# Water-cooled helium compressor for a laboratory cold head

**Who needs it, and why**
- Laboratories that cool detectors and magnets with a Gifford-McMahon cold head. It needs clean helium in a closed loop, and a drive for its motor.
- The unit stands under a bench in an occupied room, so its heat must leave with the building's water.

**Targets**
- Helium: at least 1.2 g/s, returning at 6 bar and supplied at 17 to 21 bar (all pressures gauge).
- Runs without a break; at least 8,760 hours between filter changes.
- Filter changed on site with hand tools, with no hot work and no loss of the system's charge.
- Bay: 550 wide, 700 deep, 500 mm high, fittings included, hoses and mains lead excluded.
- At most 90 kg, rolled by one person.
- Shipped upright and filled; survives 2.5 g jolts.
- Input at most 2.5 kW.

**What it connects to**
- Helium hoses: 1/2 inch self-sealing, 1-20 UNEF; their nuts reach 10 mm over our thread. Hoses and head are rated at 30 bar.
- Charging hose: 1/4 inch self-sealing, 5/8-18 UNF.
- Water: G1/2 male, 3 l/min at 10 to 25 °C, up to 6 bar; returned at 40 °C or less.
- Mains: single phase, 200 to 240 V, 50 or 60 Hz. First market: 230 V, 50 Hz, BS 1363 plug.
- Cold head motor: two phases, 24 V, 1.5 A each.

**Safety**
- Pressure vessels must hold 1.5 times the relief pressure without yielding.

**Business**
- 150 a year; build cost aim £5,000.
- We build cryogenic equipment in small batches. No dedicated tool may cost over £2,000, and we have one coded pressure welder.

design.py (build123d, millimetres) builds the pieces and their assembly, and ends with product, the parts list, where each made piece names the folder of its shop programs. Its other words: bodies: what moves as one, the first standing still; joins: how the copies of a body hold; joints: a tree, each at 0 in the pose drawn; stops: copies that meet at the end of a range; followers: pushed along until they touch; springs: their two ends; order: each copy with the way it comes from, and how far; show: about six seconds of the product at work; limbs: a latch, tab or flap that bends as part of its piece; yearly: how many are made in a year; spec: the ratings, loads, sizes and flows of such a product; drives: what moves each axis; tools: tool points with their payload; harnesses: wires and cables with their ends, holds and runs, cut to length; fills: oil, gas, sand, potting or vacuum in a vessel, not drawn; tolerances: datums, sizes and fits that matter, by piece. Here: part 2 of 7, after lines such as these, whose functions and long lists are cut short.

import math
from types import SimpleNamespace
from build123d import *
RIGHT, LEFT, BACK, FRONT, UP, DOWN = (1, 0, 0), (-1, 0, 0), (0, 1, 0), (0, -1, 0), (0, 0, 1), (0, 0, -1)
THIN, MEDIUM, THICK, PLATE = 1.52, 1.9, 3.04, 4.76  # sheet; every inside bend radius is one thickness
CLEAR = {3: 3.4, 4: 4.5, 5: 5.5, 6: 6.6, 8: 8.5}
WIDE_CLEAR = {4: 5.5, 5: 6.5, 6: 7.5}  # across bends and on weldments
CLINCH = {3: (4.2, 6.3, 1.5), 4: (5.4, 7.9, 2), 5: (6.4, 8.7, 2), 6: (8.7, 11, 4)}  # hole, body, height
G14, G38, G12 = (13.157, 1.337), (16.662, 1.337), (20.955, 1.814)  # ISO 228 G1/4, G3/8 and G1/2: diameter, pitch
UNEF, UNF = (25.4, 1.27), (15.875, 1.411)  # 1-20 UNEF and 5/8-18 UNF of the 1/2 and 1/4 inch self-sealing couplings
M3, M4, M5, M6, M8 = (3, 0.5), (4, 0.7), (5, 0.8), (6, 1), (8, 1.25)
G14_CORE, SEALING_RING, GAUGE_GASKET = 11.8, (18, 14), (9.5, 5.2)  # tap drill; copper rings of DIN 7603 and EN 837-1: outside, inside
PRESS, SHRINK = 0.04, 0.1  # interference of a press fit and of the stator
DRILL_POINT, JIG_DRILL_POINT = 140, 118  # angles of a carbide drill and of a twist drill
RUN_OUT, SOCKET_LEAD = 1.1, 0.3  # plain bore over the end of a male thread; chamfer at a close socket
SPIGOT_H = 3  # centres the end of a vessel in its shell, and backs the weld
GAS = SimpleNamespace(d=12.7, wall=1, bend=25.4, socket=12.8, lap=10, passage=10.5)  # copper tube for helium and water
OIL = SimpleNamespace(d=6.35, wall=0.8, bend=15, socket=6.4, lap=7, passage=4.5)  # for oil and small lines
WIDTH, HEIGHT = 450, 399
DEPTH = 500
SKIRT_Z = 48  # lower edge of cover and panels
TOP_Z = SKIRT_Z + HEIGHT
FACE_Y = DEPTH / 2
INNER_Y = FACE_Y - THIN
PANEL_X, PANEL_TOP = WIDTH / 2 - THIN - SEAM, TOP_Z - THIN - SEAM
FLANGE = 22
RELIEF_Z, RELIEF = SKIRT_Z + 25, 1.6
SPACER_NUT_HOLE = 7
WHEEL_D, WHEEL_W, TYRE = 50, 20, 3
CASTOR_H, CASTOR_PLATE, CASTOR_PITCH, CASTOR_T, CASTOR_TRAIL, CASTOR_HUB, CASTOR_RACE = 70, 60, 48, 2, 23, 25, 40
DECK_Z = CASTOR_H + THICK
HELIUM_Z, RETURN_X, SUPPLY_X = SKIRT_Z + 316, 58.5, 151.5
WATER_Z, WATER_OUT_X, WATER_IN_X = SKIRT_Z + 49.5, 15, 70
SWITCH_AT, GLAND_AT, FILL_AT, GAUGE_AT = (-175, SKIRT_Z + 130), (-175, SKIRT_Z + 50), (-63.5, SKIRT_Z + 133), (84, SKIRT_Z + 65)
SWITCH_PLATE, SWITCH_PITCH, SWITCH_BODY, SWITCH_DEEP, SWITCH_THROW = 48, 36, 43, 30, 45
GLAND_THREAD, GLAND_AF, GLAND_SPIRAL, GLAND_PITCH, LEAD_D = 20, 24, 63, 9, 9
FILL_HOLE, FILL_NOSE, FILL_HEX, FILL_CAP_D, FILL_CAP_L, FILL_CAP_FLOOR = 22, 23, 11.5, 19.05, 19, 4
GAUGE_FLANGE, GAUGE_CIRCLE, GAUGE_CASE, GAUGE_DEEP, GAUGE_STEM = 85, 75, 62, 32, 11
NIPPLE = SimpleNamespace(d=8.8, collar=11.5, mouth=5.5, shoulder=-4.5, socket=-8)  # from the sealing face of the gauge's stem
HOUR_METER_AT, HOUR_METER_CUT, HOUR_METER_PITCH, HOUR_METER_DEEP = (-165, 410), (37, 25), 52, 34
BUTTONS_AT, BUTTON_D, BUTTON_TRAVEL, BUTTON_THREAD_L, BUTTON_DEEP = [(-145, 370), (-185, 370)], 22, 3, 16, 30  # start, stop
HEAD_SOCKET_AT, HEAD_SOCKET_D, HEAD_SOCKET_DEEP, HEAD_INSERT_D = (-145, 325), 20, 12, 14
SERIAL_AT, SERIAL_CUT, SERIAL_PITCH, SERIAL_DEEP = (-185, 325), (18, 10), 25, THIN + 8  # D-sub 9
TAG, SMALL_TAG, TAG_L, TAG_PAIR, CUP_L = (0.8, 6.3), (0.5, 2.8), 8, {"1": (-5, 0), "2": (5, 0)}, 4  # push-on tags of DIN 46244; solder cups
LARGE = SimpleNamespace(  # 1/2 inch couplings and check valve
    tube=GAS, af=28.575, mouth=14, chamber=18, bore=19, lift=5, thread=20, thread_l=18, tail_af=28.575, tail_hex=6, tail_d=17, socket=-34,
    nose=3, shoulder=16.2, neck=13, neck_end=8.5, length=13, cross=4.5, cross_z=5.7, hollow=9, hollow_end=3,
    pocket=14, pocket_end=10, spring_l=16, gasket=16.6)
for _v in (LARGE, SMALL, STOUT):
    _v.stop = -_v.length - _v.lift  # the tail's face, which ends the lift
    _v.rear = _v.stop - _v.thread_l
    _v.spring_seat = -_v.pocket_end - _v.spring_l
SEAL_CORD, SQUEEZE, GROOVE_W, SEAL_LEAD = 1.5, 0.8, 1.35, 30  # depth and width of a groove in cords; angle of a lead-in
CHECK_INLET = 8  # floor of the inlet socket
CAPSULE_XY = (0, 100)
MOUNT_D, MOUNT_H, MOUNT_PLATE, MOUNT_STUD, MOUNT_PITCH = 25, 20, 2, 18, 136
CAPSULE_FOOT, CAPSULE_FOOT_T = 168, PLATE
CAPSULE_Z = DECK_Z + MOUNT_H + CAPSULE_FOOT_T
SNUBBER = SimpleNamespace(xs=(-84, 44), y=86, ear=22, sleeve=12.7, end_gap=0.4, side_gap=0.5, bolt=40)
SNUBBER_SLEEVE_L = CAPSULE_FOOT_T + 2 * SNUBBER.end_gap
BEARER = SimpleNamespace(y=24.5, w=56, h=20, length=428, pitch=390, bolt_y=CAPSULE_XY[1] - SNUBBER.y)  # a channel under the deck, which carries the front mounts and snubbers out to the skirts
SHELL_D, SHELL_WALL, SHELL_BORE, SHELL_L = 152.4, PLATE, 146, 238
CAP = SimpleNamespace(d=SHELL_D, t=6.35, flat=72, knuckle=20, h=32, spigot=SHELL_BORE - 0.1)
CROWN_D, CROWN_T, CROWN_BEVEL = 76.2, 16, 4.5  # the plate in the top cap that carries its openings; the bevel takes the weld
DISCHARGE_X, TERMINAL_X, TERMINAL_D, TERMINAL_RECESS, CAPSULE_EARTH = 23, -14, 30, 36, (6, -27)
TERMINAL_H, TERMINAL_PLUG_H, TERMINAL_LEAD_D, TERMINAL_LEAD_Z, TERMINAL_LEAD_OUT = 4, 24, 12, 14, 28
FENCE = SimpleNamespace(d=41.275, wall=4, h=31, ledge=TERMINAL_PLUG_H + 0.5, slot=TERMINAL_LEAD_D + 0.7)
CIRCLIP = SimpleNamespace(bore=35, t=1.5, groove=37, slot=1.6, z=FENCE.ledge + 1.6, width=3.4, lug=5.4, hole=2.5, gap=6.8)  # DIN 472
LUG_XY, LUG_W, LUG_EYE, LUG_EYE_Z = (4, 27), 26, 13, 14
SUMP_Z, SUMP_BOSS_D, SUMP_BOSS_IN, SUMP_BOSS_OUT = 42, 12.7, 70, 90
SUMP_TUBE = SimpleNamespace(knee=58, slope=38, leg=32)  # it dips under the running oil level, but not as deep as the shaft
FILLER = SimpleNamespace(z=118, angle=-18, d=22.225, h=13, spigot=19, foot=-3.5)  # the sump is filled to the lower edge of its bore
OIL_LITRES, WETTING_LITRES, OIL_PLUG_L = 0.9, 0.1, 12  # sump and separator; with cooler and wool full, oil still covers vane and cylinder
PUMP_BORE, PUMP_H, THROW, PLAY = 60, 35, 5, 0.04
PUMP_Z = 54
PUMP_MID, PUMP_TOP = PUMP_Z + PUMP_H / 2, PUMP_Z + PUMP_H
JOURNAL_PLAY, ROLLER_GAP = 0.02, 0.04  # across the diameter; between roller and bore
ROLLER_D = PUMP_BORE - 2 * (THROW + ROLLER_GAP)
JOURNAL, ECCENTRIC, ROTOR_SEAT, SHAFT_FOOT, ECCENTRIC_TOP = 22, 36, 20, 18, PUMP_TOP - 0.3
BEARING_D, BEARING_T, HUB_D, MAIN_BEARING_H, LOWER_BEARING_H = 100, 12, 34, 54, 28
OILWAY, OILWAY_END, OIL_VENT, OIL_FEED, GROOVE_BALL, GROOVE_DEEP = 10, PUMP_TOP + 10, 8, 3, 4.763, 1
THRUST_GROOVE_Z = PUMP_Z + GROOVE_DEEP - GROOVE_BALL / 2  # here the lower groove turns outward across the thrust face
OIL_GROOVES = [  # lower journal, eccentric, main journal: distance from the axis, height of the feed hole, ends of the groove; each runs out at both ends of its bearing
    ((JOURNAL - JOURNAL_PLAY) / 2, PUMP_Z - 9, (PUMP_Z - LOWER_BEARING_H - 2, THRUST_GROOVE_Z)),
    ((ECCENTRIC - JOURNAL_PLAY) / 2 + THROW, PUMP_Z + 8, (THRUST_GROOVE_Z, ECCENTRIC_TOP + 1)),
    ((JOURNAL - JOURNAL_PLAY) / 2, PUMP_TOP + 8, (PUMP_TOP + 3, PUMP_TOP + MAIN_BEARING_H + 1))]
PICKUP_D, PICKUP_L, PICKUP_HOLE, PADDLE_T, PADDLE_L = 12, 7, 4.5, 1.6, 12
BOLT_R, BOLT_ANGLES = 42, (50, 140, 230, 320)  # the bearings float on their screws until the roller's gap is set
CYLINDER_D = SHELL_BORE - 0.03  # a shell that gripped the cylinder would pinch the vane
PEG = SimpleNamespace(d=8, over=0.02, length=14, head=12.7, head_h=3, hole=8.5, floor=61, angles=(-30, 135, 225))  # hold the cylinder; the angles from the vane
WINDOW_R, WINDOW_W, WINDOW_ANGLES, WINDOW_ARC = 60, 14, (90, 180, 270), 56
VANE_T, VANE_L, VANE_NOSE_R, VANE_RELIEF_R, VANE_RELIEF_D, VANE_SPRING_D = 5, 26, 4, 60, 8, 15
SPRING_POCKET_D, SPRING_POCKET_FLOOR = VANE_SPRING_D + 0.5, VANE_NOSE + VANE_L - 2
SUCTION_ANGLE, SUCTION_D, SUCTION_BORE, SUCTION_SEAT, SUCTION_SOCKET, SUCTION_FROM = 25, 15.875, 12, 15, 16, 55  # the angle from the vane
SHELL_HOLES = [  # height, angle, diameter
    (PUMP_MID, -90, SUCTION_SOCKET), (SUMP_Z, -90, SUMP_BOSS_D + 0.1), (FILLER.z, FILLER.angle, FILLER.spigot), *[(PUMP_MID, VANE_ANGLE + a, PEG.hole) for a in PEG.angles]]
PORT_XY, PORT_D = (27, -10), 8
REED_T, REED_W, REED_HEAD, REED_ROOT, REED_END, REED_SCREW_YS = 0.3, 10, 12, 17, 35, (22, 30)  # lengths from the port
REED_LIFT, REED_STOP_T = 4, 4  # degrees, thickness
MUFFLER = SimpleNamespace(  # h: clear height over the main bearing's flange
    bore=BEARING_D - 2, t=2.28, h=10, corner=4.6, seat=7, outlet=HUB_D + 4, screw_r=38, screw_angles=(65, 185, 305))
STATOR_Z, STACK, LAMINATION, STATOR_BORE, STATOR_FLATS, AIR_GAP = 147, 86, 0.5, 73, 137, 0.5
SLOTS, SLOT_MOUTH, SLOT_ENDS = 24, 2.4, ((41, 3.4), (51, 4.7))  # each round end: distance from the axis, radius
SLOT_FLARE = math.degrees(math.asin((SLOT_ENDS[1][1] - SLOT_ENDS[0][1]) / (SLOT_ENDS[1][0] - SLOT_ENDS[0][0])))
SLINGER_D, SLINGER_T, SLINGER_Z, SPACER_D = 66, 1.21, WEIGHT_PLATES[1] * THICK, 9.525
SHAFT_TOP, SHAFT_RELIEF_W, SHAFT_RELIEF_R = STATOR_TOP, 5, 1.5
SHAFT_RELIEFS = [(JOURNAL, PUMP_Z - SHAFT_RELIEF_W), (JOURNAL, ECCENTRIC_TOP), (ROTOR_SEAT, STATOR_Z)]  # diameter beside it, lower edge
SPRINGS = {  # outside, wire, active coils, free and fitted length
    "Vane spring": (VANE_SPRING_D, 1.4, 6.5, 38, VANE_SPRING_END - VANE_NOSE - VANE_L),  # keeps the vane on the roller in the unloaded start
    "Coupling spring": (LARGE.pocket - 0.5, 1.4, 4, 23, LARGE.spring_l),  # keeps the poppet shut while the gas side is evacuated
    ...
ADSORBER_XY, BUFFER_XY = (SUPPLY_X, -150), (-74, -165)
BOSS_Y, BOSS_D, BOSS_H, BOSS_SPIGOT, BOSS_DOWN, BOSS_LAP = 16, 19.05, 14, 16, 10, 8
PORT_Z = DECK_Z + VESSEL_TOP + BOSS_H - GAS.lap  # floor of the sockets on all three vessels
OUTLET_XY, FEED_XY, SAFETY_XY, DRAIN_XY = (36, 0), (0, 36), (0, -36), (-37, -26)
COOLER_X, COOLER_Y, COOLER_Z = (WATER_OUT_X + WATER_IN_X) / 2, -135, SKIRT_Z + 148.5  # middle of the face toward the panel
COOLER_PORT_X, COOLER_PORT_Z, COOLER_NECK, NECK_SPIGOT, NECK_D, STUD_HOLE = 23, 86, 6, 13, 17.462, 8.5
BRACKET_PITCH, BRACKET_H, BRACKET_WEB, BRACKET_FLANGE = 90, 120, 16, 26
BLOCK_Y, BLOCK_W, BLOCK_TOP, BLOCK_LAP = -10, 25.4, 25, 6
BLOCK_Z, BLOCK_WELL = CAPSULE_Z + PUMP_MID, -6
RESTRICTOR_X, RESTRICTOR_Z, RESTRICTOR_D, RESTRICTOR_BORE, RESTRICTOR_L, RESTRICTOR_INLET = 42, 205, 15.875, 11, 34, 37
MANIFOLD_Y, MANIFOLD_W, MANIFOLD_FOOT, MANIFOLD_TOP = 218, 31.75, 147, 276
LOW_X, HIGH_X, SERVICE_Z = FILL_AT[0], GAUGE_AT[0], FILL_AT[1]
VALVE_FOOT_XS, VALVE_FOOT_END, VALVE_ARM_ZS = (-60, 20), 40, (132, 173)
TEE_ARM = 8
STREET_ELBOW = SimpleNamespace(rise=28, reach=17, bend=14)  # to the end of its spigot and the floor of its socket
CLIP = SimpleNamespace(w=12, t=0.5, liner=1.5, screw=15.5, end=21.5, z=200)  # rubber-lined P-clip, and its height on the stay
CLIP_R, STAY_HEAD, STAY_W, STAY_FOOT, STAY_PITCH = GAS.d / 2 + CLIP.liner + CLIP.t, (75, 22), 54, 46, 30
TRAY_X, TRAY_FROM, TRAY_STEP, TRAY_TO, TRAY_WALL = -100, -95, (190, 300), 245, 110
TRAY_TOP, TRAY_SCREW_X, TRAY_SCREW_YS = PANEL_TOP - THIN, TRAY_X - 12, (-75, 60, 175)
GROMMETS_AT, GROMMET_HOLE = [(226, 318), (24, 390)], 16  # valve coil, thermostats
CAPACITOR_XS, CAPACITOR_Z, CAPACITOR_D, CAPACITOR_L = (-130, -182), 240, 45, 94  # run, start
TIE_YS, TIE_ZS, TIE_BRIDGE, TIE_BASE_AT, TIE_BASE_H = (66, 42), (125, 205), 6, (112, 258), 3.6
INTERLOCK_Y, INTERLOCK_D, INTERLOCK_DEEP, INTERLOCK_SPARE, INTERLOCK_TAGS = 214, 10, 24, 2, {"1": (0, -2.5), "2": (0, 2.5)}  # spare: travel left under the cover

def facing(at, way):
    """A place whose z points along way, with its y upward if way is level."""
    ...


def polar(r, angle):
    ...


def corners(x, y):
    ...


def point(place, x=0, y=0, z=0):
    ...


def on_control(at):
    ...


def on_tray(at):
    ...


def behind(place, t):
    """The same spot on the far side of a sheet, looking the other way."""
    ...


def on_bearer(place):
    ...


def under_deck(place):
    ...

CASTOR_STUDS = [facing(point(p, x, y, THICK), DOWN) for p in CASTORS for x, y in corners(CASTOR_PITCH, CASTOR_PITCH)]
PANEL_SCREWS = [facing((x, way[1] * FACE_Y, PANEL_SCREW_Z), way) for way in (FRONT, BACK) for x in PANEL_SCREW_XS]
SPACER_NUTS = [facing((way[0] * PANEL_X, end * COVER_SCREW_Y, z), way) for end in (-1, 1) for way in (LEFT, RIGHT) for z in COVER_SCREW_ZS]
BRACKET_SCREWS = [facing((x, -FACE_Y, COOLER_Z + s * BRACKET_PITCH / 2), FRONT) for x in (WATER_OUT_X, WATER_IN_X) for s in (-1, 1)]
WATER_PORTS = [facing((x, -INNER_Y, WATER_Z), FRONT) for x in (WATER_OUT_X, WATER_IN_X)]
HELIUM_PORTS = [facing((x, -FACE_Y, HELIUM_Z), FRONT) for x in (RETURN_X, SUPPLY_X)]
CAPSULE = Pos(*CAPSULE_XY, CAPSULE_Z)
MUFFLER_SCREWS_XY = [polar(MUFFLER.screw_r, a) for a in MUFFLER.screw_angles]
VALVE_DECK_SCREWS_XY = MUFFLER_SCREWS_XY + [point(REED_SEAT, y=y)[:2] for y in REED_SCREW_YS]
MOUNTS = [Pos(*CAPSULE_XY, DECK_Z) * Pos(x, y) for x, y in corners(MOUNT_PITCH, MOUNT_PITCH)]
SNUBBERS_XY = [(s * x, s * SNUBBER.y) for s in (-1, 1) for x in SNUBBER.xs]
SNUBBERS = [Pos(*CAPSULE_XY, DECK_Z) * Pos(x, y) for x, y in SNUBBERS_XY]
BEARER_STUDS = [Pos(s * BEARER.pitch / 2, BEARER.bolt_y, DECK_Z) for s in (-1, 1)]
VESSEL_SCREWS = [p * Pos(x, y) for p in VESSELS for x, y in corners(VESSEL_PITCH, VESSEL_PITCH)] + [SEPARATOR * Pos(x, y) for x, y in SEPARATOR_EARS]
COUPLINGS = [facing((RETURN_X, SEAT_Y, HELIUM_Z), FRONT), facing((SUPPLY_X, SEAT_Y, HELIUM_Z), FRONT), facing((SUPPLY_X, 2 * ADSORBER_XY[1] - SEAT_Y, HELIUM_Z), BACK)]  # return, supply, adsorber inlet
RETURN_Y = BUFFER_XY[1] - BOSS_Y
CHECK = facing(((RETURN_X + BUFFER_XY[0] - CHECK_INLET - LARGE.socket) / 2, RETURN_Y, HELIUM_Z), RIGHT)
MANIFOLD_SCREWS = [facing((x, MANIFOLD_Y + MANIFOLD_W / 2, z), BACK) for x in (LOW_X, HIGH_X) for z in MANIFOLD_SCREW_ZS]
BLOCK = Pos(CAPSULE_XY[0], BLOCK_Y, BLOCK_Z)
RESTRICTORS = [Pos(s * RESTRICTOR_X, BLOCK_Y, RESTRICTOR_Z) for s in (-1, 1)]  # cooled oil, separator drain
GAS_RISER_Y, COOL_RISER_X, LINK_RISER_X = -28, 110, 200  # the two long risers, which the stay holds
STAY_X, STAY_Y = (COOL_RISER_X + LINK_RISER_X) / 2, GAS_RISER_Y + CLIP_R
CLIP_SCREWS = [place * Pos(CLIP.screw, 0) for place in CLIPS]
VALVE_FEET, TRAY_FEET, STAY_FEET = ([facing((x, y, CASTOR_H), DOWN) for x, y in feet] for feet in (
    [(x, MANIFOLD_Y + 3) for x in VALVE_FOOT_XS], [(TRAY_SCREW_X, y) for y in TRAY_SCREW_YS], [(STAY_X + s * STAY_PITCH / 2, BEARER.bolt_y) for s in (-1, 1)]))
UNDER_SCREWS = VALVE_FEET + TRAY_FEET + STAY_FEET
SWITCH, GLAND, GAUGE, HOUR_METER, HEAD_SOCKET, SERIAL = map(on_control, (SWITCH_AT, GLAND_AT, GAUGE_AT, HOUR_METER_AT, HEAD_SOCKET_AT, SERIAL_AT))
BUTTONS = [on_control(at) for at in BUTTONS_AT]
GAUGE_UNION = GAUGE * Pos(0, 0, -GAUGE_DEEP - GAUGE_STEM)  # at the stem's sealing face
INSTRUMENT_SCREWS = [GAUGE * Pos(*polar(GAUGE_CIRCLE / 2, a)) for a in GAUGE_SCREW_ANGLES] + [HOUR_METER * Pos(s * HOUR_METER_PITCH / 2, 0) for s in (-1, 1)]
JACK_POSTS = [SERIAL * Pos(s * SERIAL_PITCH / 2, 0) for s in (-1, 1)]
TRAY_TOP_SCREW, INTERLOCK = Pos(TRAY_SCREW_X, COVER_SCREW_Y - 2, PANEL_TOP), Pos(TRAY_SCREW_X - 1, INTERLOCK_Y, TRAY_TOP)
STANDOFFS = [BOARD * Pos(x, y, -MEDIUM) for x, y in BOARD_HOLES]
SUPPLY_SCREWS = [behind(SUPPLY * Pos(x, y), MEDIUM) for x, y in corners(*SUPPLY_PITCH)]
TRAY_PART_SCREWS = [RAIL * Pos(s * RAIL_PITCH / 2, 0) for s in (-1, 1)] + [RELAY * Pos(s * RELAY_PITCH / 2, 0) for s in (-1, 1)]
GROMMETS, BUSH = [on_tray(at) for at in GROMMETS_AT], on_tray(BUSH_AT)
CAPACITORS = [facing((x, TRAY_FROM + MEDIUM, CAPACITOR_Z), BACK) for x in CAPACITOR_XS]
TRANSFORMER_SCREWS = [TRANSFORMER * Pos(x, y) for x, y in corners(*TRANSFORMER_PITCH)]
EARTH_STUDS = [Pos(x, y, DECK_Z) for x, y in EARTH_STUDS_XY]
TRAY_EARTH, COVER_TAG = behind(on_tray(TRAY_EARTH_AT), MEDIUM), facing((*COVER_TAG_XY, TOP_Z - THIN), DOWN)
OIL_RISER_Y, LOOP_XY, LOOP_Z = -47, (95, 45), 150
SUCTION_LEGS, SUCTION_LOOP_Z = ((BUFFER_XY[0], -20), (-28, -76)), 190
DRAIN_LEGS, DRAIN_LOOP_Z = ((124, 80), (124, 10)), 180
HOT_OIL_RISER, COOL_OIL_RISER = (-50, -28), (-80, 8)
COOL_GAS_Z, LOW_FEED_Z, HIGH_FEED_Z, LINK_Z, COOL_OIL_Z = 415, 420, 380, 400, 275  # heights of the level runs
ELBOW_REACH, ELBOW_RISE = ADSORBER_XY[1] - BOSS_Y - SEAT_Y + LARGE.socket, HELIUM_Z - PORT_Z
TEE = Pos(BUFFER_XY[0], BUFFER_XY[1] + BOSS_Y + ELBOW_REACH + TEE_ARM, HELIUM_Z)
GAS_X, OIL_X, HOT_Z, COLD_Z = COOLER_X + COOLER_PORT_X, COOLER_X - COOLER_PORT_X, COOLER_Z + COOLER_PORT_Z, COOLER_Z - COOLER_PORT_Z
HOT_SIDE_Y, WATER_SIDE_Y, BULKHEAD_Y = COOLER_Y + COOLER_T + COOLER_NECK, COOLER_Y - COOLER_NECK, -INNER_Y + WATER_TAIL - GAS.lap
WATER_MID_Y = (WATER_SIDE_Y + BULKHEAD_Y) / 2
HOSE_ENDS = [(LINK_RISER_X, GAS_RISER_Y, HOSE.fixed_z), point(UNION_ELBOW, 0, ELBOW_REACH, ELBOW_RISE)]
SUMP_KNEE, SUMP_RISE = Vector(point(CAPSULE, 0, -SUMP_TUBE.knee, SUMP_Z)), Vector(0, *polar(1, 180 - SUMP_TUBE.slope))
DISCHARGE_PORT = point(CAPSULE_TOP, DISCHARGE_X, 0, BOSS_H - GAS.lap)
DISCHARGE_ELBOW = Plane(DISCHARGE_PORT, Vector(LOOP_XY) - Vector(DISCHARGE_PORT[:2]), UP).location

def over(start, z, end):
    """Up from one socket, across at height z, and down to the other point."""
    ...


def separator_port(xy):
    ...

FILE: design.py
PIPES = {
    "Return pipe": (GAS, [point(COUPLINGS[0], z=LARGE.socket), (RETURN_X, RETURN_Y, HELIUM_Z), point(CHECK, z=CHECK_INLET)]),
    "Buffer pipe": (GAS, [point(CHECK, z=LARGE.socket), (BUFFER_XY[0], RETURN_Y, HELIUM_Z), (BUFFER_XY[0], RETURN_Y, PORT_Z)]),
    "Elbow pipe": (GAS, [(0, 0, 0), (0, 0, ELBOW_RISE), (0, ELBOW_REACH, ELBOW_RISE)]),
    "Suction pipe": (GAS, [point(TEE, y=TEE_ARM), (*SUCTION_LEGS[0], HELIUM_Z), (*SUCTION_LEGS[0], SUCTION_LOOP_Z),
                           *over((*SUCTION_LEGS[1], SUCTION_LOOP_Z), HELIUM_Z, point(BLOCK, z=BLOCK_TOP - GAS.lap))]),
    "Discharge pipe": (GAS, [point(DISCHARGE_ELBOW, STREET_ELBOW.reach, 0, STREET_ELBOW.rise), (*LOOP_XY, DISCHARGE_PORT[2] + STREET_ELBOW.rise), (*LOOP_XY, LOOP_Z),
                             (GAS_X, GAS_RISER_Y, LOOP_Z), (GAS_X, GAS_RISER_Y, HOT_Z), (GAS_X, HOT_SIDE_Y, HOT_Z)]),
    "Cooled gas pipe": (GAS, [*over(separator_port((0, 0)), COOL_GAS_Z, (COOL_RISER_X, GAS_RISER_Y, COLD_Z + 60)), (GAS_X, GAS_RISER_Y, COLD_Z), (GAS_X, HOT_SIDE_Y, COLD_Z)]),
    "Adsorber loop pipe": (GAS, over(separator_port(OUTLET_XY), LINK_Z, HOSE_ENDS[0])),
    "High feed pipe": (GAS, over(separator_port(FEED_XY), HIGH_FEED_Z, (HIGH_X, MANIFOLD_Y, MANIFOLD_TOP - GAS.lap))),
    "Low feed pipe": (GAS, over(point(TEE, z=TEE_ARM), LOW_FEED_Z, (LOW_X, MANIFOLD_Y, MANIFOLD_TOP - GAS.lap))),
    "Sump tube": (OIL, [point(CAPSULE, 0, -SUMP_BOSS_IN - OIL.lap, SUMP_Z), SUMP_KNEE, SUMP_KNEE - SUMP_RISE * SUMP_TUBE.leg]),
    "Hot oil pipe": (OIL, [point(CAPSULE, 0, OIL.lap - SUMP_BOSS_OUT, SUMP_Z), (0, HOT_OIL_RISER[1], CAPSULE_Z + SUMP_Z), (*HOT_OIL_RISER, CAPSULE_Z + SUMP_Z),
                           (*HOT_OIL_RISER, HOT_Z), (OIL_X, HOT_OIL_RISER[1], HOT_Z), (OIL_X, HOT_SIDE_Y, HOT_Z)]),
    "Cooled oil pipe": (OIL, [*over(point(RESTRICTORS[0], z=RESTRICTOR_INLET), COOL_OIL_Z, (*COOL_OIL_RISER, COLD_Z)), (OIL_X, OIL_RISER_Y, COLD_Z), (OIL_X, HOT_SIDE_Y, COLD_Z)]),
    "Oil drain pipe": (OIL, [*over(separator_port(DRAIN_XY), HIGH_FEED_Z, (*DRAIN_LEGS[0], DRAIN_LOOP_Z)),
                             *over((*DRAIN_LEGS[1], DRAIN_LOOP_Z), COOL_OIL_Z, point(RESTRICTORS[1], z=RESTRICTOR_INLET))]),
    "Injection pipe": (OIL, [(0, 0, 0), (RESTRICTOR_X - BLOCK_W / 2 + BLOCK_LAP, 0, 0), (RESTRICTOR_X - BLOCK_W / 2 + BLOCK_LAP, 0, RESTRICTOR_Z - BLOCK_Z)]),
    "Gauge pipe": (OIL, [point(GAUGE_UNION, z=NIPPLE.socket), (HIGH_X, MANIFOLD_Y - 48, GAUGE_AT[1]), (HIGH_X, MANIFOLD_Y - 48, SERVICE_Z), (HIGH_X, MANIFOLD_Y - MANIFOLD_W / 2 + OIL.lap, SERVICE_Z)]),
    "Water inlet pipe": (GAS, [(WATER_IN_X, BULKHEAD_Y, WATER_Z), (WATER_IN_X, WATER_MID_Y - 21, WATER_Z), (COOLER_X, WATER_MID_Y + 21, COLD_Z), (COOLER_X, WATER_SIDE_Y, COLD_Z)]),
    "Water outlet pipe": (GAS, [(WATER_OUT_X, BULKHEAD_Y, WATER_Z), (WATER_OUT_X, WATER_MID_Y, WATER_Z), (COOLER_X, WATER_MID_Y, HOT_Z), (COOLER_X, WATER_SIDE_Y, HOT_Z)]),
}
THERMAL_SWITCHES = [facing((*LOOP_XY, 325), FRONT), facing((COOL_RISER_X, GAS_RISER_Y, 325), LEFT)]  # before and after the exchanger


# ---------------------------------------------------------------- features

def boss(d, z0, z1, mode=Mode.ADD):
    with Locations((0, 0, (z0 + z1) / 2)):
        Cylinder(d / 2, abs(z1 - z0), mode=mode)


def bore(d, z0, z1):
    boss(d, z0, z1, Mode.SUBTRACT)


def drilled(d, mouth, end, angle=DRILL_POINT):
    """A hole along z that ends in the drill's point."""
    tip = end + math.copysign(d / 2 / math.tan(math.radians(angle / 2)), end - mouth)
    with BuildPart() as hole:
        with BuildSketch(Plane.XZ):
            Polygon((0, mouth), (d / 2, mouth), (d / 2, end), (0, tip), align=None)
        revolve(axis=Axis.Z)
    add(hole.part, mode=Mode.SUBTRACT)


def undercut(d, z0, z1):
    """A groove round z, down to the diameter d."""
    add(ring(2 * d, d, z0, z1), mode=Mode.SUBTRACT)


def ring_groove(inside, cord, z):
    """An outside groove with two walls, which keeps its O-ring."""
    undercut(inside, z - GROOVE_W * cord / 2, z + GROOVE_W * cord / 2)


def lead_length(wide, d):
    return (wide - d) / 2 / math.tan(math.radians(SEAL_LEAD))


def lead_in(wide, d, z, way):
    """A cone that begins at z and leads an O-ring toward way into the bore d."""
    length = lead_length(wide, d)
    with Locations((0, 0, z + way * length / 2)):
        Cone(*(wide / 2, d / 2)[::way], length, mode=Mode.SUBTRACT)


def block(xs, ys, zs, mode=Mode.ADD):
    """A box between two values on each axis; one number is a size about the middle."""
    spans = [s if isinstance(s, tuple) else (-s / 2, s / 2) for s in (xs, ys, zs)]
    with Locations(tuple((a + b) / 2 for a, b in spans)):
        Box(*(abs(b - a) for a, b in spans), mode=mode)


def slab(w, h, r, z0, z1, mode=Mode.ADD):
    with BuildPart() as piece:
        with BuildSketch(Plane.XY.offset(z0)):
            RectangleRounded(w, h, r)
        extrude(amount=z1 - z0)
    add(piece.part, mode=mode)


def hexagon(af, z0, z1, mode=Mode.ADD):
    """A hexagon with its corners on x, turned off at 30 degrees unless it is a socket."""
    with BuildPart() as piece:
        with BuildSketch(Plane.XY.offset(z0)):
            RegularPolygon(af / 2, 6, major_radius=False)
        extrude(amount=z1 - z0)
        if mode == Mode.ADD:
            face, out = 0.48 * af, 0.6 * af
            drop = (out - face) * math.tan(math.radians(30))
            with BuildSketch(Plane.XZ):
                Polygon((0, z0), (face, z0), (out, z0 + drop), (out, z1 - drop), (face, z1), (0, z1), align=None)
            revolve(axis=Axis.Z, mode=Mode.INTERSECT)
    add(piece.part, mode=mode)


def rims(piece, *which):
    """The round edges about z, each named by its diameter and height."""
    return [e for e in piece.edges().filter_by(GeomType.CIRCLE) if any(abs(2 * e.radius - d) < 0.005 and (e.arc_center - Vector(0, 0, z)).length < 0.005 for d, z in which)]


def pierce(places, d, t=THICK):
    """Holes through a sheet that lies at these places."""
    with Locations(*places):
        bore(d, -t - THIN - 0.5, t + THIN + 0.5)


def fold(start, end, out, way, t, depth):
    """A flange, depth over all, folded toward way. The bend begins on the outer face along start to end, where the sheet runs on toward out."""
    with BuildSketch(Plane(start, out, Vector(out).cross(Vector(way)))) as section:
        with BuildLine():
            CenterArc((0, 2 * t), 2 * t, -90, 90)
            Polyline((2 * t, 2 * t), (2 * t, depth), (t, depth), (t, 2 * t))
            CenterArc((0, 2 * t), t, -90, 90)
            Line((0, t), (0, 0))
        make_face()
    along = Vector(end) - Vector(start)
    extrude(section.sketch, amount=along.length, dir=along.normalized())


def socket(tube, floor, way=1):
    """A brazing socket along z that opens toward way."""
    mouth = floor + way * tube.lap
    bore(tube.socket, floor, mouth)
    if tube is OIL:
        with Locations((0, 0, mouth - way * SOCKET_LEAD / 2)):
            Cone(*(tube.socket / 2, tube.socket / 2 + SOCKET_LEAD)[::way], SOCKET_LEAD, mode=Mode.SUBTRACT)


def tags(places, root, way=1, size=TAG):
    with Locations(*places.values()):
        block(*size, (root, root + way * TAG_L))


def ring(od, inside, z0, z1):
    with BuildPart() as piece:
        boss(od, z0, z1)
        bore(inside, z0, z1)
    return piece.part


def end_arcs(end, slope=30):
    """Crown and knuckle on the outside of a dished end: centre, radius, start and sweep."""
    cos, sin = polar(1, slope)
    crown = ((end.d - end.flat) / 2 - end.knuckle * (1 - sin)) / sin
    return ((end.flat / 2, crown), crown, -90, slope), ((end.d / 2 - end.knuckle, crown - (crown - end.knuckle) * cos), end.knuckle, slope - 90, 90 - slope)


def dished_end(end, holes=(), way=1):
    """A spun end with a flat crown on z = 0, its skirt and turned spigot toward way."""
    r, flat, knuckle_z, rim = end.d / 2, end.flat / 2, end_arcs(end)[1][0][1], end.h + SPIGOT_H
    with BuildPart() as piece:
        with BuildSketch(Plane((0, 0, 0), RIGHT, (0, -way, 0))):
            with BuildLine():
                for t in (0, end.t):
                    Line((0, t), (flat, t))
                    for centre, radius, start, sweep_angle in end_arcs(end):
                        CenterArc(centre, radius - t, start, sweep_angle)
                Line((0, 0), (0, end.t))
                Polyline((r, knuckle_z), (r, end.h), (end.spigot / 2, end.h), (end.spigot / 2, rim - 0.5), (end.spigot / 2 - 0.5, rim), (r - end.t, rim), (r - end.t, knuckle_z))
            make_face()
        revolve(axis=Axis.Z)
        for at, d in holes:
            pierce([at], d, end.t)
    return piece.part


# ---------------------------------------------------------------- cabinet

def make_base():
    x, y = PANEL_X - 2 * THICK, INNER_Y - 2 * THICK
    with BuildPart() as base:
        block(2 * x, 2 * y, (CASTOR_H, DECK_Z))
        for s in (-1, 1):
            fold((-x, s * y, DECK_Z), (x, s * y, DECK_Z), (0, s, 0), DOWN, THICK, DECK_Z - SKIRT_Z)
            fold((s * x, -y, DECK_Z), (s * x, y, DECK_Z), (s, 0, 0), DOWN, THICK, DECK_Z - SKIRT_Z)
        pierce(PANEL_SCREWS, CLINCH[5][0])
        pierce(CASTOR_STUDS + BEARER_STUDS, 6)
        pierce(EARTH_STUDS, 5)
        pierce(MOUNTS, CLEAR[6])
        pierce(SNUBBERS, CLEAR[8])
        pierce(UNDER_SCREWS, WIDE_CLEAR[6])
        pierce(VESSEL_SCREWS + TRANSFORMER_SCREWS, CLINCH[6][0])
    return base.part


def make_deck_bearer():
    x, half = BEARER.length / 2, BEARER.w / 2 - 2 * THICK
    with BuildPart() as bearer:
        block(2 * x, (BEARER.y - half, BEARER.y + half), (CASTOR_H - THICK, CASTOR_H))
        for s in (-1, 1):
            fold((-x, BEARER.y + s * half, CASTOR_H), (x, BEARER.y + s * half, CASTOR_H), (0, s, 0), DOWN, THICK, BEARER.h)
        for places, d in ((MOUNTS + BEARER_STUDS, CLEAR[6]), (SNUBBERS, CLEAR[8] + 0.5), (TRANSFORMER_SCREWS, CLINCH[6][1] + 1.5)):
            pierce([under_deck(place) for place in places if on_bearer(place)], d)
        pierce(STAY_FEET, WIDE_CLEAR[6])
    return bearer.part


def end_panel(side):
    """The folded blank of the panel at side x FACE_Y, with the holes that both panels have."""
    x, y, top, inward = PANEL_X - 2 * THIN, side * FACE_Y, PANEL_TOP - 2 * THIN, (0, -side, 0)
    block(2 * x, (y, side * INNER_Y), (SKIRT_Z, top))
    block(2 * PANEL_X, (y, side * INNER_Y), (SKIRT_Z, RELIEF_Z))
    fold((-x, y, top), (x, y, top), UP, inward, THIN, FLANGE)
    for s in (-1, 1):
        fold((s * x, y, RELIEF_Z + RELIEF), (s * x, y, top), (s, 0, 0), inward, THIN, FLANGE)
    pierce(PANEL_SCREWS, CLEAR[5])
    pierce(SPACER_NUTS, SPACER_NUT_HOLE)


def make_connection_panel():
    with BuildPart() as panel:
        end_panel(-1)
        pierce(HELIUM_PORTS, UNEF[0] + 0.6)
        pierce(WATER_PORTS, 22)
        pierce(BRACKET_SCREWS, WIDE_CLEAR[6])
    return panel.part


def make_control_panel():
    with BuildPart() as panel:
        end_panel(1)
        pierce([SWITCH], 10)
        pierce([SWITCH * Pos(x, y) for x, y in corners(SWITCH_PITCH, SWITCH_PITCH)], CLEAR[4])
        pierce([GLAND], GLAND_THREAD + 0.4)
        pierce([on_control(FILL_AT)], FILL_HOLE)
        pierce([GAUGE], GAUGE_CASE + 1)
        pierce(INSTRUMENT_SCREWS, CLINCH[3][0])
        pierce(BUTTONS, BUTTON_D + 0.4)
        pierce([HEAD_SOCKET], HEAD_SOCKET_D + 0.4)
        pierce(JACK_POSTS, CLEAR[3])
        pierce([TRAY_TOP_SCREW], CLEAR[4] + 0.5)
        for place, cut in ((HOUR_METER, HOUR_METER_CUT), (SERIAL, SERIAL_CUT)):
            with Locations(place):
                slab(*cut, 1, -THICK, 1, Mode.SUBTRACT)
    return panel.part


def make_cover():
    x = WIDTH / 2 - 2 * THIN
    with BuildPart() as cover:
        block(2 * x, DEPTH, (TOP_Z - THIN, TOP_Z))
        for s in (-1, 1):
            fold((s * x, -FACE_Y, TOP_Z), (s * x, FACE_Y, TOP_Z), (s, 0, 0), DOWN, THIN, HEIGHT)
        pierce(SPACER_NUTS, WIDE_CLEAR[5])
    return cover.part


def make_electrical_tray():
    t, back = MEDIUM, TRAY_X + MEDIUM
    first, low, high = TRAY_FROM + 2 * t, DECK_Z + 2 * t, TRAY_TOP - 2 * t
    with BuildPart() as tray:
        with BuildSketch(Plane.YZ.offset(TRAY_X)) as web:
            Polygon((first, low), (TRAY_STEP[0], low), TRAY_STEP, (TRAY_TO, TRAY_STEP[1]), (TRAY_TO, high), (first, high), align=None)
            fillet(web.vertices().group_by(Axis.Y)[1], 8)
        extrude(amount=t)
        fold((back, first, low), (back, TRAY_STEP[0], low), DOWN, LEFT, t, FLANGE + 2)
        fold((back, first, high), (back, TRAY_TO, high), UP, LEFT, t, FLANGE + 2)
        fold((back, first, low), (back, first, CAPACITOR_Z + 35), FRONT, LEFT, t, TRAY_WALL)  # carries the capacitors
        pierce(TRAY_FEET, CLINCH[6][0], 2 * THICK)
        pierce([INTERLOCK], INTERLOCK_D)
        pierce([TRAY_TOP_SCREW, *TRAY_PART_SCREWS], CLINCH[4][0])
        pierce(STANDOFFS, CLINCH[3][0])
        pierce(SUPPLY_SCREWS, CLEAR[3])
        pierce([*GROMMETS, BUSH], GROMMET_HOLE)
        pierce([TRAY_EARTH], 5)
        pierce(CAPACITORS, CLEAR[8])
        with Locations(*[on_tray((y, z)) for y in TIE_YS for z in TIE_ZS]), GridLocations(TIE_BRIDGE + 3, 0, 2, 1):  # bridges for cable ties
            slab(3, 7, 1, -THICK, 1, Mode.SUBTRACT)
    return tray.part


def make_cooler_bracket():  # a channel from the panel to the exchanger, about its line of screws
    t, h = MEDIUM, BRACKET_H / 2
    near, far = -INNER_Y + 2 * t, COOLER_Y - 2 * t
    with BuildPart() as bracket:
        block((-BRACKET_WEB, t - BRACKET_WEB), (near, far), BRACKET_H)
        for y, way, d in ((near, FRONT, CLINCH[6][0]), (far, BACK, STUD_HOLE)):
            fold((-BRACKET_WEB, y, -h), (-BRACKET_WEB, y, h), way, RIGHT, t, BRACKET_FLANGE)
            pierce([facing((0, y, s * BRACKET_PITCH / 2), way) for s in (-1, 1)], d)
    return bracket.part


def make_valve_bracket():  # its arm reaches over the gauge's stem
    y, low = MANIFOLD_Y - MANIFOLD_W / 2 - THICK, DECK_Z + 2 * THICK
    left, right, (under, top) = LOW_X - 18, HIGH_X + 18, VALVE_ARM_ZS
    with BuildPart() as bracket:
        with BuildSketch(Plane.XZ.offset(-y)) as web:
            Polygon((left, low), (VALVE_FOOT_END, low), (VALVE_FOOT_END, under - 25), (VALVE_FOOT_END + 25, under), (right, under), (right, top), (left, top), align=None)
            fillet([v for v in web.vertices() if v.Y > low + 1], 5)
        extrude(amount=-THICK)
        fold((left, y, low), (VALVE_FOOT_END, y, low), DOWN, BACK, THICK, 36)
        pierce([behind(place, MANIFOLD_W) for place in MANIFOLD_SCREWS], CLINCH[5][0])
        pierce(VALVE_FEET, CLINCH[6][0], 2 * THICK)
    return bracket.part


def make_pipe_stay():  # keeps the long risers from ringing with the pump
    low = DECK_Z + 2 * THICK
    with BuildPart() as stay:
        with BuildSketch(Plane.XZ.offset(-STAY_Y)) as web:
            with Locations((STAY_X, CLIP.z)):
                Rectangle(*STAY_HEAD)
                Rectangle(STAY_W, CLIP.z - low, align=(Align.CENTER, Align.MAX))
            fillet([v for v in web.vertices() if v.Y > low + 1], 5)
        extrude(amount=-THICK)
        fold((STAY_X - STAY_W / 2, STAY_Y, low), (STAY_X + STAY_W / 2, STAY_Y, low), DOWN, BACK, THICK, STAY_FOOT)
        pierce(CLIP_SCREWS, CLINCH[5][0])
        pierce(STAY_FEET, CLINCH[6][0], 2 * THICK)
    return stay.part


def make_castor_plate():
    with BuildPart() as plate:
        slab(CASTOR_PLATE, CASTOR_PLATE, 5, -CASTOR_T, 0)
        pierce(corners(CASTOR_PITCH, CASTOR_PITCH), CLEAR[6])
        boss(CASTOR_RACE - 4, -CASTOR_T, -6)  # upper ball race
        boss(8, -6, -12.1)  # king pin, riveted under the fork
        boss(12, -12.1, -14)
    return plate.part


def make_castor_fork():
    top, axle, wide = -10, WHEEL_D / 2 - CASTOR_H, CASTOR_HUB + 2 * CASTOR_T
    with BuildPart() as fork:
        with BuildSketch(Plane.YZ):
            with Locations((0, top - CASTOR_H)):
                RectangleRounded(wide, 2 * CASTOR_H, 5)
                RectangleRounded(CASTOR_HUB, 2 * (CASTOR_H - CASTOR_T), 3, mode=Mode.SUBTRACT)
        extrude(amount=WHEEL_D, both=True)
        with BuildSketch(Plane.XZ) as leg:
            r = CASTOR_RACE / 2
            Polygon((-r, top), (-r, top - 8), (CASTOR_TRAIL - 4, axle - 8), (CASTOR_TRAIL + 10, axle - 8), (r, top), align=None)
            fillet(leg.vertices().group_by(Axis.Y)[0], 7)
        extrude(amount=wide, both=True, mode=Mode.INTERSECT)
        boss(CASTOR_RACE - 2, top, -6)  # lower ball race
        bore(8.2, -14, 0)
        with Locations(facing((CASTOR_TRAIL, 0, axle), FRONT)):  # axle bolt and nut
            boss(6, -wide / 2, wide / 2 + 9)
            hexagon(10, wide / 2, wide / 2 + 6)
            hexagon(10, -wide / 2 - 4, -wide / 2)
    return fork.part


def make_wheel_centre():
    with BuildPart() as wheel:
        boss(WHEEL_D - 2 * TYRE, -WHEEL_W / 2, WHEEL_W / 2)
        for s in (-1, 1):
            bore(WHEEL_D - 2 * TYRE - 6, s * WHEEL_W / 2, s * (WHEEL_W / 2 - 2))
        boss(20, 0.2 - CASTOR_HUB / 2, CASTOR_HUB / 2 - 0.2)
        bore(6.2, -CASTOR_HUB, CASTOR_HUB)
    return wheel.part


def make_tyre():
    with BuildPart() as tyre:
        add(ring(WHEEL_D, WHEEL_D - 2 * TYRE, -WHEEL_W / 2, WHEEL_W / 2))
        fillet(rims(tyre, (WHEEL_D, WHEEL_W / 2), (WHEEL_D, -WHEEL_W / 2)), 2)
    return tyre.part


# ---------------------------------------------------------------- capsule

def make_capsule_shell():
    low, high = CAP.h, CAP.h + SHELL_L
    with BuildPart() as shell:
        add(ring(SHELL_D, SHELL_D - 2 * SHELL_WALL, low, high))
        bore(SHELL_BORE, low, PUMP_TOP)  # seat of the cylinder
        bore(SHELL_BORE, STATOR_Z, high)  # seat of the stator
        chamfer(rims(shell, (SHELL_BORE, low), (SHELL_BORE, high)), 0.5)
        for z, angle, d in SHELL_HOLES:
            pierce([facing((*polar(SHELL_BORE / 2, angle), z), (*polar(1, angle), 0))], d)
    return shell.part


def make_bottom_cap():
    return dished_end(CAP)

def make_top_cap():
    with BuildPart() as cap:
        add(dished_end(CAP, way=-1))
        bore(CAP.flat, -CAP.h, 0)
        Cone(CAP.flat / 2, CAP.flat / 2 + CROWN_BEVEL, CROWN_BEVEL, align=(Align.CENTER, Align.CENTER, Align.MAX), mode=Mode.SUBTRACT)
    return cap.part


def make_crown_plate(pierced=True):  # its thickness spares the terminal's glass; the pressure holds its collar against the cap
    spigot = CAP.flat - 0.2
    with BuildPart() as plate:
        boss(CROWN_D, -CROWN_T, -CAP.t)
        boss(spigot, -CAP.t, 0)
        chamfer(rims(plate, (spigot, 0), (CROWN_D, -CAP.t), (CROWN_D, -CROWN_T)), 0.8)
        if pierced:
            pierce([(DISCHARGE_X, 0)], BOSS_SPIGOT, CROWN_T)
            with Locations((TERMINAL_X, 0)):
                bore(TERMINAL_D, -CROWN_T, 0)
                bore(TERMINAL_RECESS, -CROWN_T, -CAP.t)
    return plate.part


def make_terminal_fence():  # with its cover it keeps the plug on, and stops a pin that blows out
    with BuildPart() as fence:
        add(ring(FENCE.d, FENCE.d - 2 * FENCE.wall, 0, FENCE.h))
        bore(CIRCLIP.bore, FENCE.ledge, FENCE.h)
        bore(CIRCLIP.groove, CIRCLIP.z, CIRCLIP.z + CIRCLIP.slot)
        chamfer(rims(fence, (FENCE.d, FENCE.h), (CIRCLIP.bore, FENCE.h)), 0.5)
        with BuildSketch(Plane.XZ):  # the plug's lead leaves here
            with Locations((0, TERMINAL_LEAD_Z + FENCE.h / 2)):
                SlotCenterToCenter(FENCE.h, FENCE.slot, rotation=90)
        extrude(amount=FENCE.d, mode=Mode.SUBTRACT)
    return fence.part


def make_terminal_cover():
    with BuildPart() as cover:
        boss(CIRCLIP.bore - 0.4, 0, THIN)
    return cover.part


def make_circlip():  # DIN 472, as it sits in its groove
    c, r = CIRCLIP, CIRCLIP.groove / 2
    lugs = [(s * (c.gap / 2 + c.hole), r - c.lug + 1.5) for s in (-1, 1)]
    with BuildPart() as clip:
        with BuildSketch():
            Circle(r)
            with Locations((0, 0.2 * c.width)):
                Circle(r - 0.8 * c.width, mode=Mode.SUBTRACT)
            with Locations(*lugs):
                Circle(c.lug / 2)
                Circle(c.hole / 2, mode=Mode.SUBTRACT)
            Rectangle(c.gap, 2 * r, align=(Align.CENTER, Align.MIN), mode=Mode.SUBTRACT)
        extrude(amount=c.t)
    return clip.part


def make_filler_boss():  # G1/4 port; its shoulder lies on the shell
    with BuildPart() as piece:
        boss(FILLER.d, 0, FILLER.h)
        boss(FILLER.spigot - 0.1, FILLER.foot, 0)
        bore(G14[0], FILLER.foot, FILLER.h)
        chamfer(rims(piece, (FILLER.d, FILLER.h), (FILLER.spigot - 0.1, FILLER.foot)), 0.5)
    return piece.part


def make_oil_plug():  # DIN 908 G1/4
    with BuildPart() as plug:
        boss(G14[0], -OIL_PLUG_L, 0)
        boss(SEALING_RING[0], 0, 3)
        chamfer(rims(plug, (G14[0], -OIL_PLUG_L), (SEALING_RING[0], 3)), 0.7)
        hexagon(6, -4, 3, Mode.SUBTRACT)
    return plug.part


def make_capsule_foot():
    with BuildPart() as foot:
        with BuildSketch():
            RectangleRounded(CAPSULE_FOOT, CAPSULE_FOOT, 16)
            with PolarLocations(0, 2), Locations((sum(SNUBBER.xs) / 2, SNUBBER.y)):
                SlotCenterToCenter(SNUBBER.xs[1] - SNUBBER.xs[0], SNUBBER.ear)
        extrude(amount=-CAPSULE_FOOT_T)
        bore(50, -CAPSULE_FOOT_T, 0)  # welded to the cap round this hole
        pierce(corners(MOUNT_PITCH, MOUNT_PITCH), WIDE_CLEAR[6], CAPSULE_FOOT_T)
        pierce(SNUBBERS_XY, SNUBBER.sleeve + 2 * SNUBBER.side_gap, CAPSULE_FOOT_T)
    return foot.part


def make_snubber_sleeve():
    return ring(SNUBBER.sleeve, CLEAR[8], 0, SNUBBER_SLEEVE_L)


def make_lifting_lug():  # its foot lies on y = 0
    with BuildPart() as lug:
        with BuildSketch():
            Rectangle(LUG_W, LUG_EYE_Z, align=(Align.CENTER, Align.MIN))
            with Locations((0, LUG_EYE_Z)):
                Circle(LUG_W / 2)
                Circle(LUG_EYE / 2, mode=Mode.SUBTRACT)
        extrude(amount=PLATE)
    return lug.part


def make_mount_rubber():
    with BuildPart() as rubber:
        boss(MOUNT_D, MOUNT_PLATE, MOUNT_H - MOUNT_PLATE)
    return rubber.part


def make_mount_plate():
    with BuildPart() as plate:
        boss(MOUNT_D - 0.6, -MOUNT_PLATE, 0)
        add(pin(6, MOUNT_STUD))
    return plate.part


def make_pump_cylinder():
    with BuildPart() as cylinder:
        add(ring(CYLINDER_D, PUMP_BORE, 0, PUMP_H))
        chamfer(rims(cylinder, (CYLINDER_D, 0), (CYLINDER_D, PUMP_H)), 0.5)
        with BuildSketch():
            for angle in WINDOW_ANGLES:  # oil falls through to the sump
                with BuildLine(mode=Mode.PRIVATE) as arc:
                    CenterArc((0, 0), WINDOW_R, angle - WINDOW_ARC / 2, WINDOW_ARC)
                SlotArc(arc.edge(), WINDOW_W)
            with Locations((VANE_RELIEF_R / 2, 0)):
                Rectangle(VANE_RELIEF_R, VANE_T)
            with Locations((VANE_RELIEF_R, 0)):  # lets shell pressure behind the vane
                Circle(VANE_RELIEF_D / 2)
            with Locations(*[polar(BOLT_R, a) for a in BOLT_ANGLES]):
                Circle(M6[0] / 2)
        extrude(amount=PUMP_H, mode=Mode.SUBTRACT)
        with Locations(facing((0, 0, PUMP_H / 2), RIGHT)):
            bore(SPRING_POCKET_D, SPRING_POCKET_FLOOR, CYLINDER_D)
        with Locations(facing((0, 0, PUMP_H / 2), (*polar(1, SUCTION_ANGLE), 0))):
            bore(SUCTION_BORE, 0, CYLINDER_D)
            bore(SUCTION_SEAT, SUCTION_FROM, CYLINDER_D)
        with Locations(*[facing((0, 0, PUMP_H / 2), (*polar(1, a), 0)) for a in PEG.angles]):
            drilled(PEG.d, CYLINDER_D, PEG.floor, JIG_DRILL_POINT)
        with Locations((*PORT_XY, PUMP_H)):  # the notch that leads the gas up into the discharge port
            Cone(0, PORT_D / 2, PORT_D / 2, align=(Align.CENTER, Align.CENTER, Align.MAX), mode=Mode.SUBTRACT)
    return cylinder.part


def make_cylinder_peg():  # driven in through the shell, to which its head is welded all round
    d = PEG.d + PEG.over
    with BuildPart() as peg:
        boss(d, -PEG.length, 0)
        boss(PEG.head, 0, PEG.head_h)
        chamfer(rims(peg, (d, -PEG.length)), 0.8)
    return peg.part


def bearing_plate(height, way):
    """A flange that closes the cylinder at z = 0, with its journal's hub toward way."""
    with BuildPart() as plate:
        boss(BEARING_D, 0, way * BEARING_T)
        boss(HUB_D, 0, way * height)
        fillet(rims(plate, (HUB_D, way * BEARING_T)), 3)
        bore(JOURNAL, 0, way * height)
        chamfer(rims(plate, (JOURNAL, 0), (JOURNAL, way * height), (HUB_D, way * height), (BEARING_D, way * BEARING_T)), 0.5)
        pierce([polar(BOLT_R, a) for a in BOLT_ANGLES], CLEAR[6], BEARING_T)
    return plate.part


def make_main_bearing():
    with BuildPart() as plate:
        add(bearing_plate(MAIN_BEARING_H, 1))
        pierce([PORT_XY], PORT_D, BEARING_T)
        pierce(VALVE_DECK_SCREWS_XY, M4[0], BEARING_T)
    return plate.part


def make_lower_bearing():
    return bearing_plate(LOWER_BEARING_H, -1)


def oil_groove(z0, z1):
    """The way of a ball along z."""
    with BuildPart() as groove:
        with BuildSketch(Plane.XZ):
            with Locations((0, (z0 + z1) / 2)):
                SlotCenterToCenter(z1 - z0, GROOVE_BALL, rotation=90)
            split(bisect_by=Plane.YZ, keep=Keep.BOTTOM)
        revolve(axis=Axis.Z)
    return groove.part


def make_eccentric_shaft():
    journal, seat = JOURNAL - JOURNAL_PLAY, ROTOR_SEAT + PRESS
    with BuildPart() as shaft:
        boss(journal, SHAFT_FOOT, STATOR_Z)
        boss(seat, STATOR_Z, SHAFT_TOP)  # the rotor is shrunk on
        chamfer(rims(shaft, (journal, SHAFT_FOOT), (seat, SHAFT_TOP)), 1)
        with BuildSketch(Plane.XZ):  # reliefs, in which the grinding wheel runs out
            for d, z in SHAFT_RELIEFS:
                with Locations((d / 2 - SHAFT_RELIEF_R - 0.1, z)):
                    RectangleRounded(SHAFT_RELIEF_W, SHAFT_RELIEF_W, SHAFT_RELIEF_R, align=(Align.MIN, Align.MIN))
        revolve(axis=Axis.Z, mode=Mode.SUBTRACT)
        with Locations((-THROW, 0)):  # its lower face is the thrust bearing
            boss(ECCENTRIC - JOURNAL_PLAY, PUMP_Z, ECCENTRIC_TOP)
        bore(PICKUP_D, SHAFT_FOOT, SHAFT_FOOT + PICKUP_L)
        drilled(OILWAY, SHAFT_FOOT, OILWAY_END)
        bore(OIL_VENT, OILWAY_END, SHAFT_TOP)  # gas that leaves the oil escapes at the top
        chamfer(rims(shaft, (PICKUP_D, SHAFT_FOOT), (OIL_VENT, SHAFT_TOP)), 0.5)
        for r, feed, ends in OIL_GROOVES:
            with Locations((GROOVE_DEEP - GROOVE_BALL / 2 - r, 0)):
                add(oil_groove(*ends), mode=Mode.SUBTRACT)
            with Locations(facing((0, 0, feed), LEFT)):
                bore(OIL_FEED, 0, ECCENTRIC)
        with Locations(facing((0, 0, THRUST_GROOVE_Z), LEFT)):
            bore(GROOVE_BALL, journal / 2 - GROOVE_DEEP + GROOVE_BALL / 2, ECCENTRIC)
    return shaft.part


def make_oil_pickup():  # its paddle spins the oil, which climbs the oilway's wall
    with BuildPart() as pickup:
        boss(OILWAY - 0.5, PICKUP_L, PICKUP_L + PADDLE_L)
        block(OILWAY, PADDLE_T, (PICKUP_L, PICKUP_L + PADDLE_L), Mode.INTERSECT)
        boss(PICKUP_D + PRESS, 0, PICKUP_L)
        chamfer(rims(pickup, (PICKUP_D + PRESS, 0), (PICKUP_D + PRESS, PICKUP_L)), 0.5)
        drilled(PICKUP_HOLE, 0, PICKUP_L + 2)
    return pickup.part


def make_roller():
    with BuildPart() as roller:
        add(ring(ROLLER_D, ECCENTRIC, 0, PUMP_H - PLAY))
        chamfer(rims(roller, (ECCENTRIC, 0), (ECCENTRIC, PUMP_H - PLAY)), 0.5)
    return roller.part


def make_vane():
    half = (VANE_T - PLAY) / 2
    shoulder = VANE_NOSE_R - math.sqrt(VANE_NOSE_R ** 2 - half ** 2)
    with BuildPart() as vane:
        with BuildSketch():
            with BuildLine():
                Polyline((shoulder, -half), (VANE_L, -half), (VANE_L, half), (shoulder, half))
                ThreePointArc((shoulder, half), (0, 0), (shoulder, -half))
            make_face()
        extrude(amount=PUMP_H - PLAY)
    return vane.part


def make_spring(name):
    """One of SPRINGS, as fitted."""
    outer, wire, _, _, fitted = SPRINGS[name]
    return ring(outer, outer - 2 * wire, 0, fitted)


def make_discharge_reed():
    with BuildPart() as reed:
        with BuildSketch():
            RectangleRounded(REED_W, REED_END, 2, align=(Align.CENTER, Align.MIN))
            Circle(REED_HEAD / 2)
        extrude(amount=REED_T)
        pierce([(0, y) for y in REED_SCREW_YS], CLEAR[4])
    return reed.part


def make_reed_stop():
    tip, high = -REED_HEAD / 2, REED_STOP_T
    rise = (REED_ROOT - tip) * math.tan(math.radians(REED_LIFT))
    with BuildPart() as stop:
        with BuildSketch(Plane.YZ):
            Polygon((tip, rise), (REED_ROOT, 0), (REED_END, 0), (REED_END, high), (tip, high), align=None)
        extrude(amount=REED_W / 2, both=True)
        pierce([(0, y) for y in REED_SCREW_YS], CLEAR[4], high)
    return stop.part


def make_discharge_muffler():  # its skirt slips over the main bearing's flange; the gas leaves round the hub
    m = MUFFLER
    outside, seat = m.bore + 2 * m.t, BEARING_D + 0.15
    with BuildPart() as muffler:
        boss(outside, -m.seat, m.h + m.t)
        fillet(rims(muffler, (outside, m.h + m.t)), m.corner + m.t)
        with BuildPart(mode=Mode.SUBTRACT) as room:
            boss(m.bore, 0, m.h)
            fillet(rims(room, (m.bore, m.h)), m.corner)
        bore(seat, -m.seat, 1)
        bore(m.outlet, m.h, m.h + m.t)
        pierce([(*at, m.h) for at in MUFFLER_SCREWS_XY], CLEAR[4])
    return muffler.part


def make_muffler_spacer():
    return ring(SPACER_D, CLEAR[4], 0, MUFFLER.h)


def make_suction_tube():
    end = CAPSULE_XY[1] - BLOCK_Y - BLOCK_W / 2 + BLOCK_LAP
    with BuildPart() as tube:
        add(ring(SUCTION_D, SUCTION_BORE, SUCTION_FROM, end))
        undercut(SUCTION_SEAT + PRESS, SUCTION_FROM, SHELL_BORE / 2 + 0.5)  # pressed into the cylinder
        chamfer(rims(tube, (SUCTION_SEAT + PRESS, SUCTION_FROM), (SUCTION_D, end)), 0.5)
    return tube.part


def make_sump_boss():
    with BuildPart() as piece:
        add(ring(SUMP_BOSS_D, OIL.passage, SUMP_BOSS_IN, SUMP_BOSS_OUT))
        socket(OIL, SUMP_BOSS_IN + OIL.lap, -1)
        socket(OIL, SUMP_BOSS_OUT - OIL.lap)
        chamfer(rims(piece, (SUMP_BOSS_D, SUMP_BOSS_OUT)), 0.4)
    return piece.part


def slot(inset=0.0):
    """The outline of a stator slot along x."""
    (near, small), (far, large) = [(at, r - inset) for at, r in SLOT_ENDS]
    with BuildSketch() as outline:
        with BuildLine():
            inner = CenterArc((near, 0), small, 90 + SLOT_FLARE, 180 - 2 * SLOT_FLARE)
            outer = CenterArc((far, 0), large, -90 - SLOT_FLARE, 180 + 2 * SLOT_FLARE)
            Line(inner @ 1, outer @ 0)
            Line(outer @ 1, inner @ 0)
        make_face()
    return outline.sketch
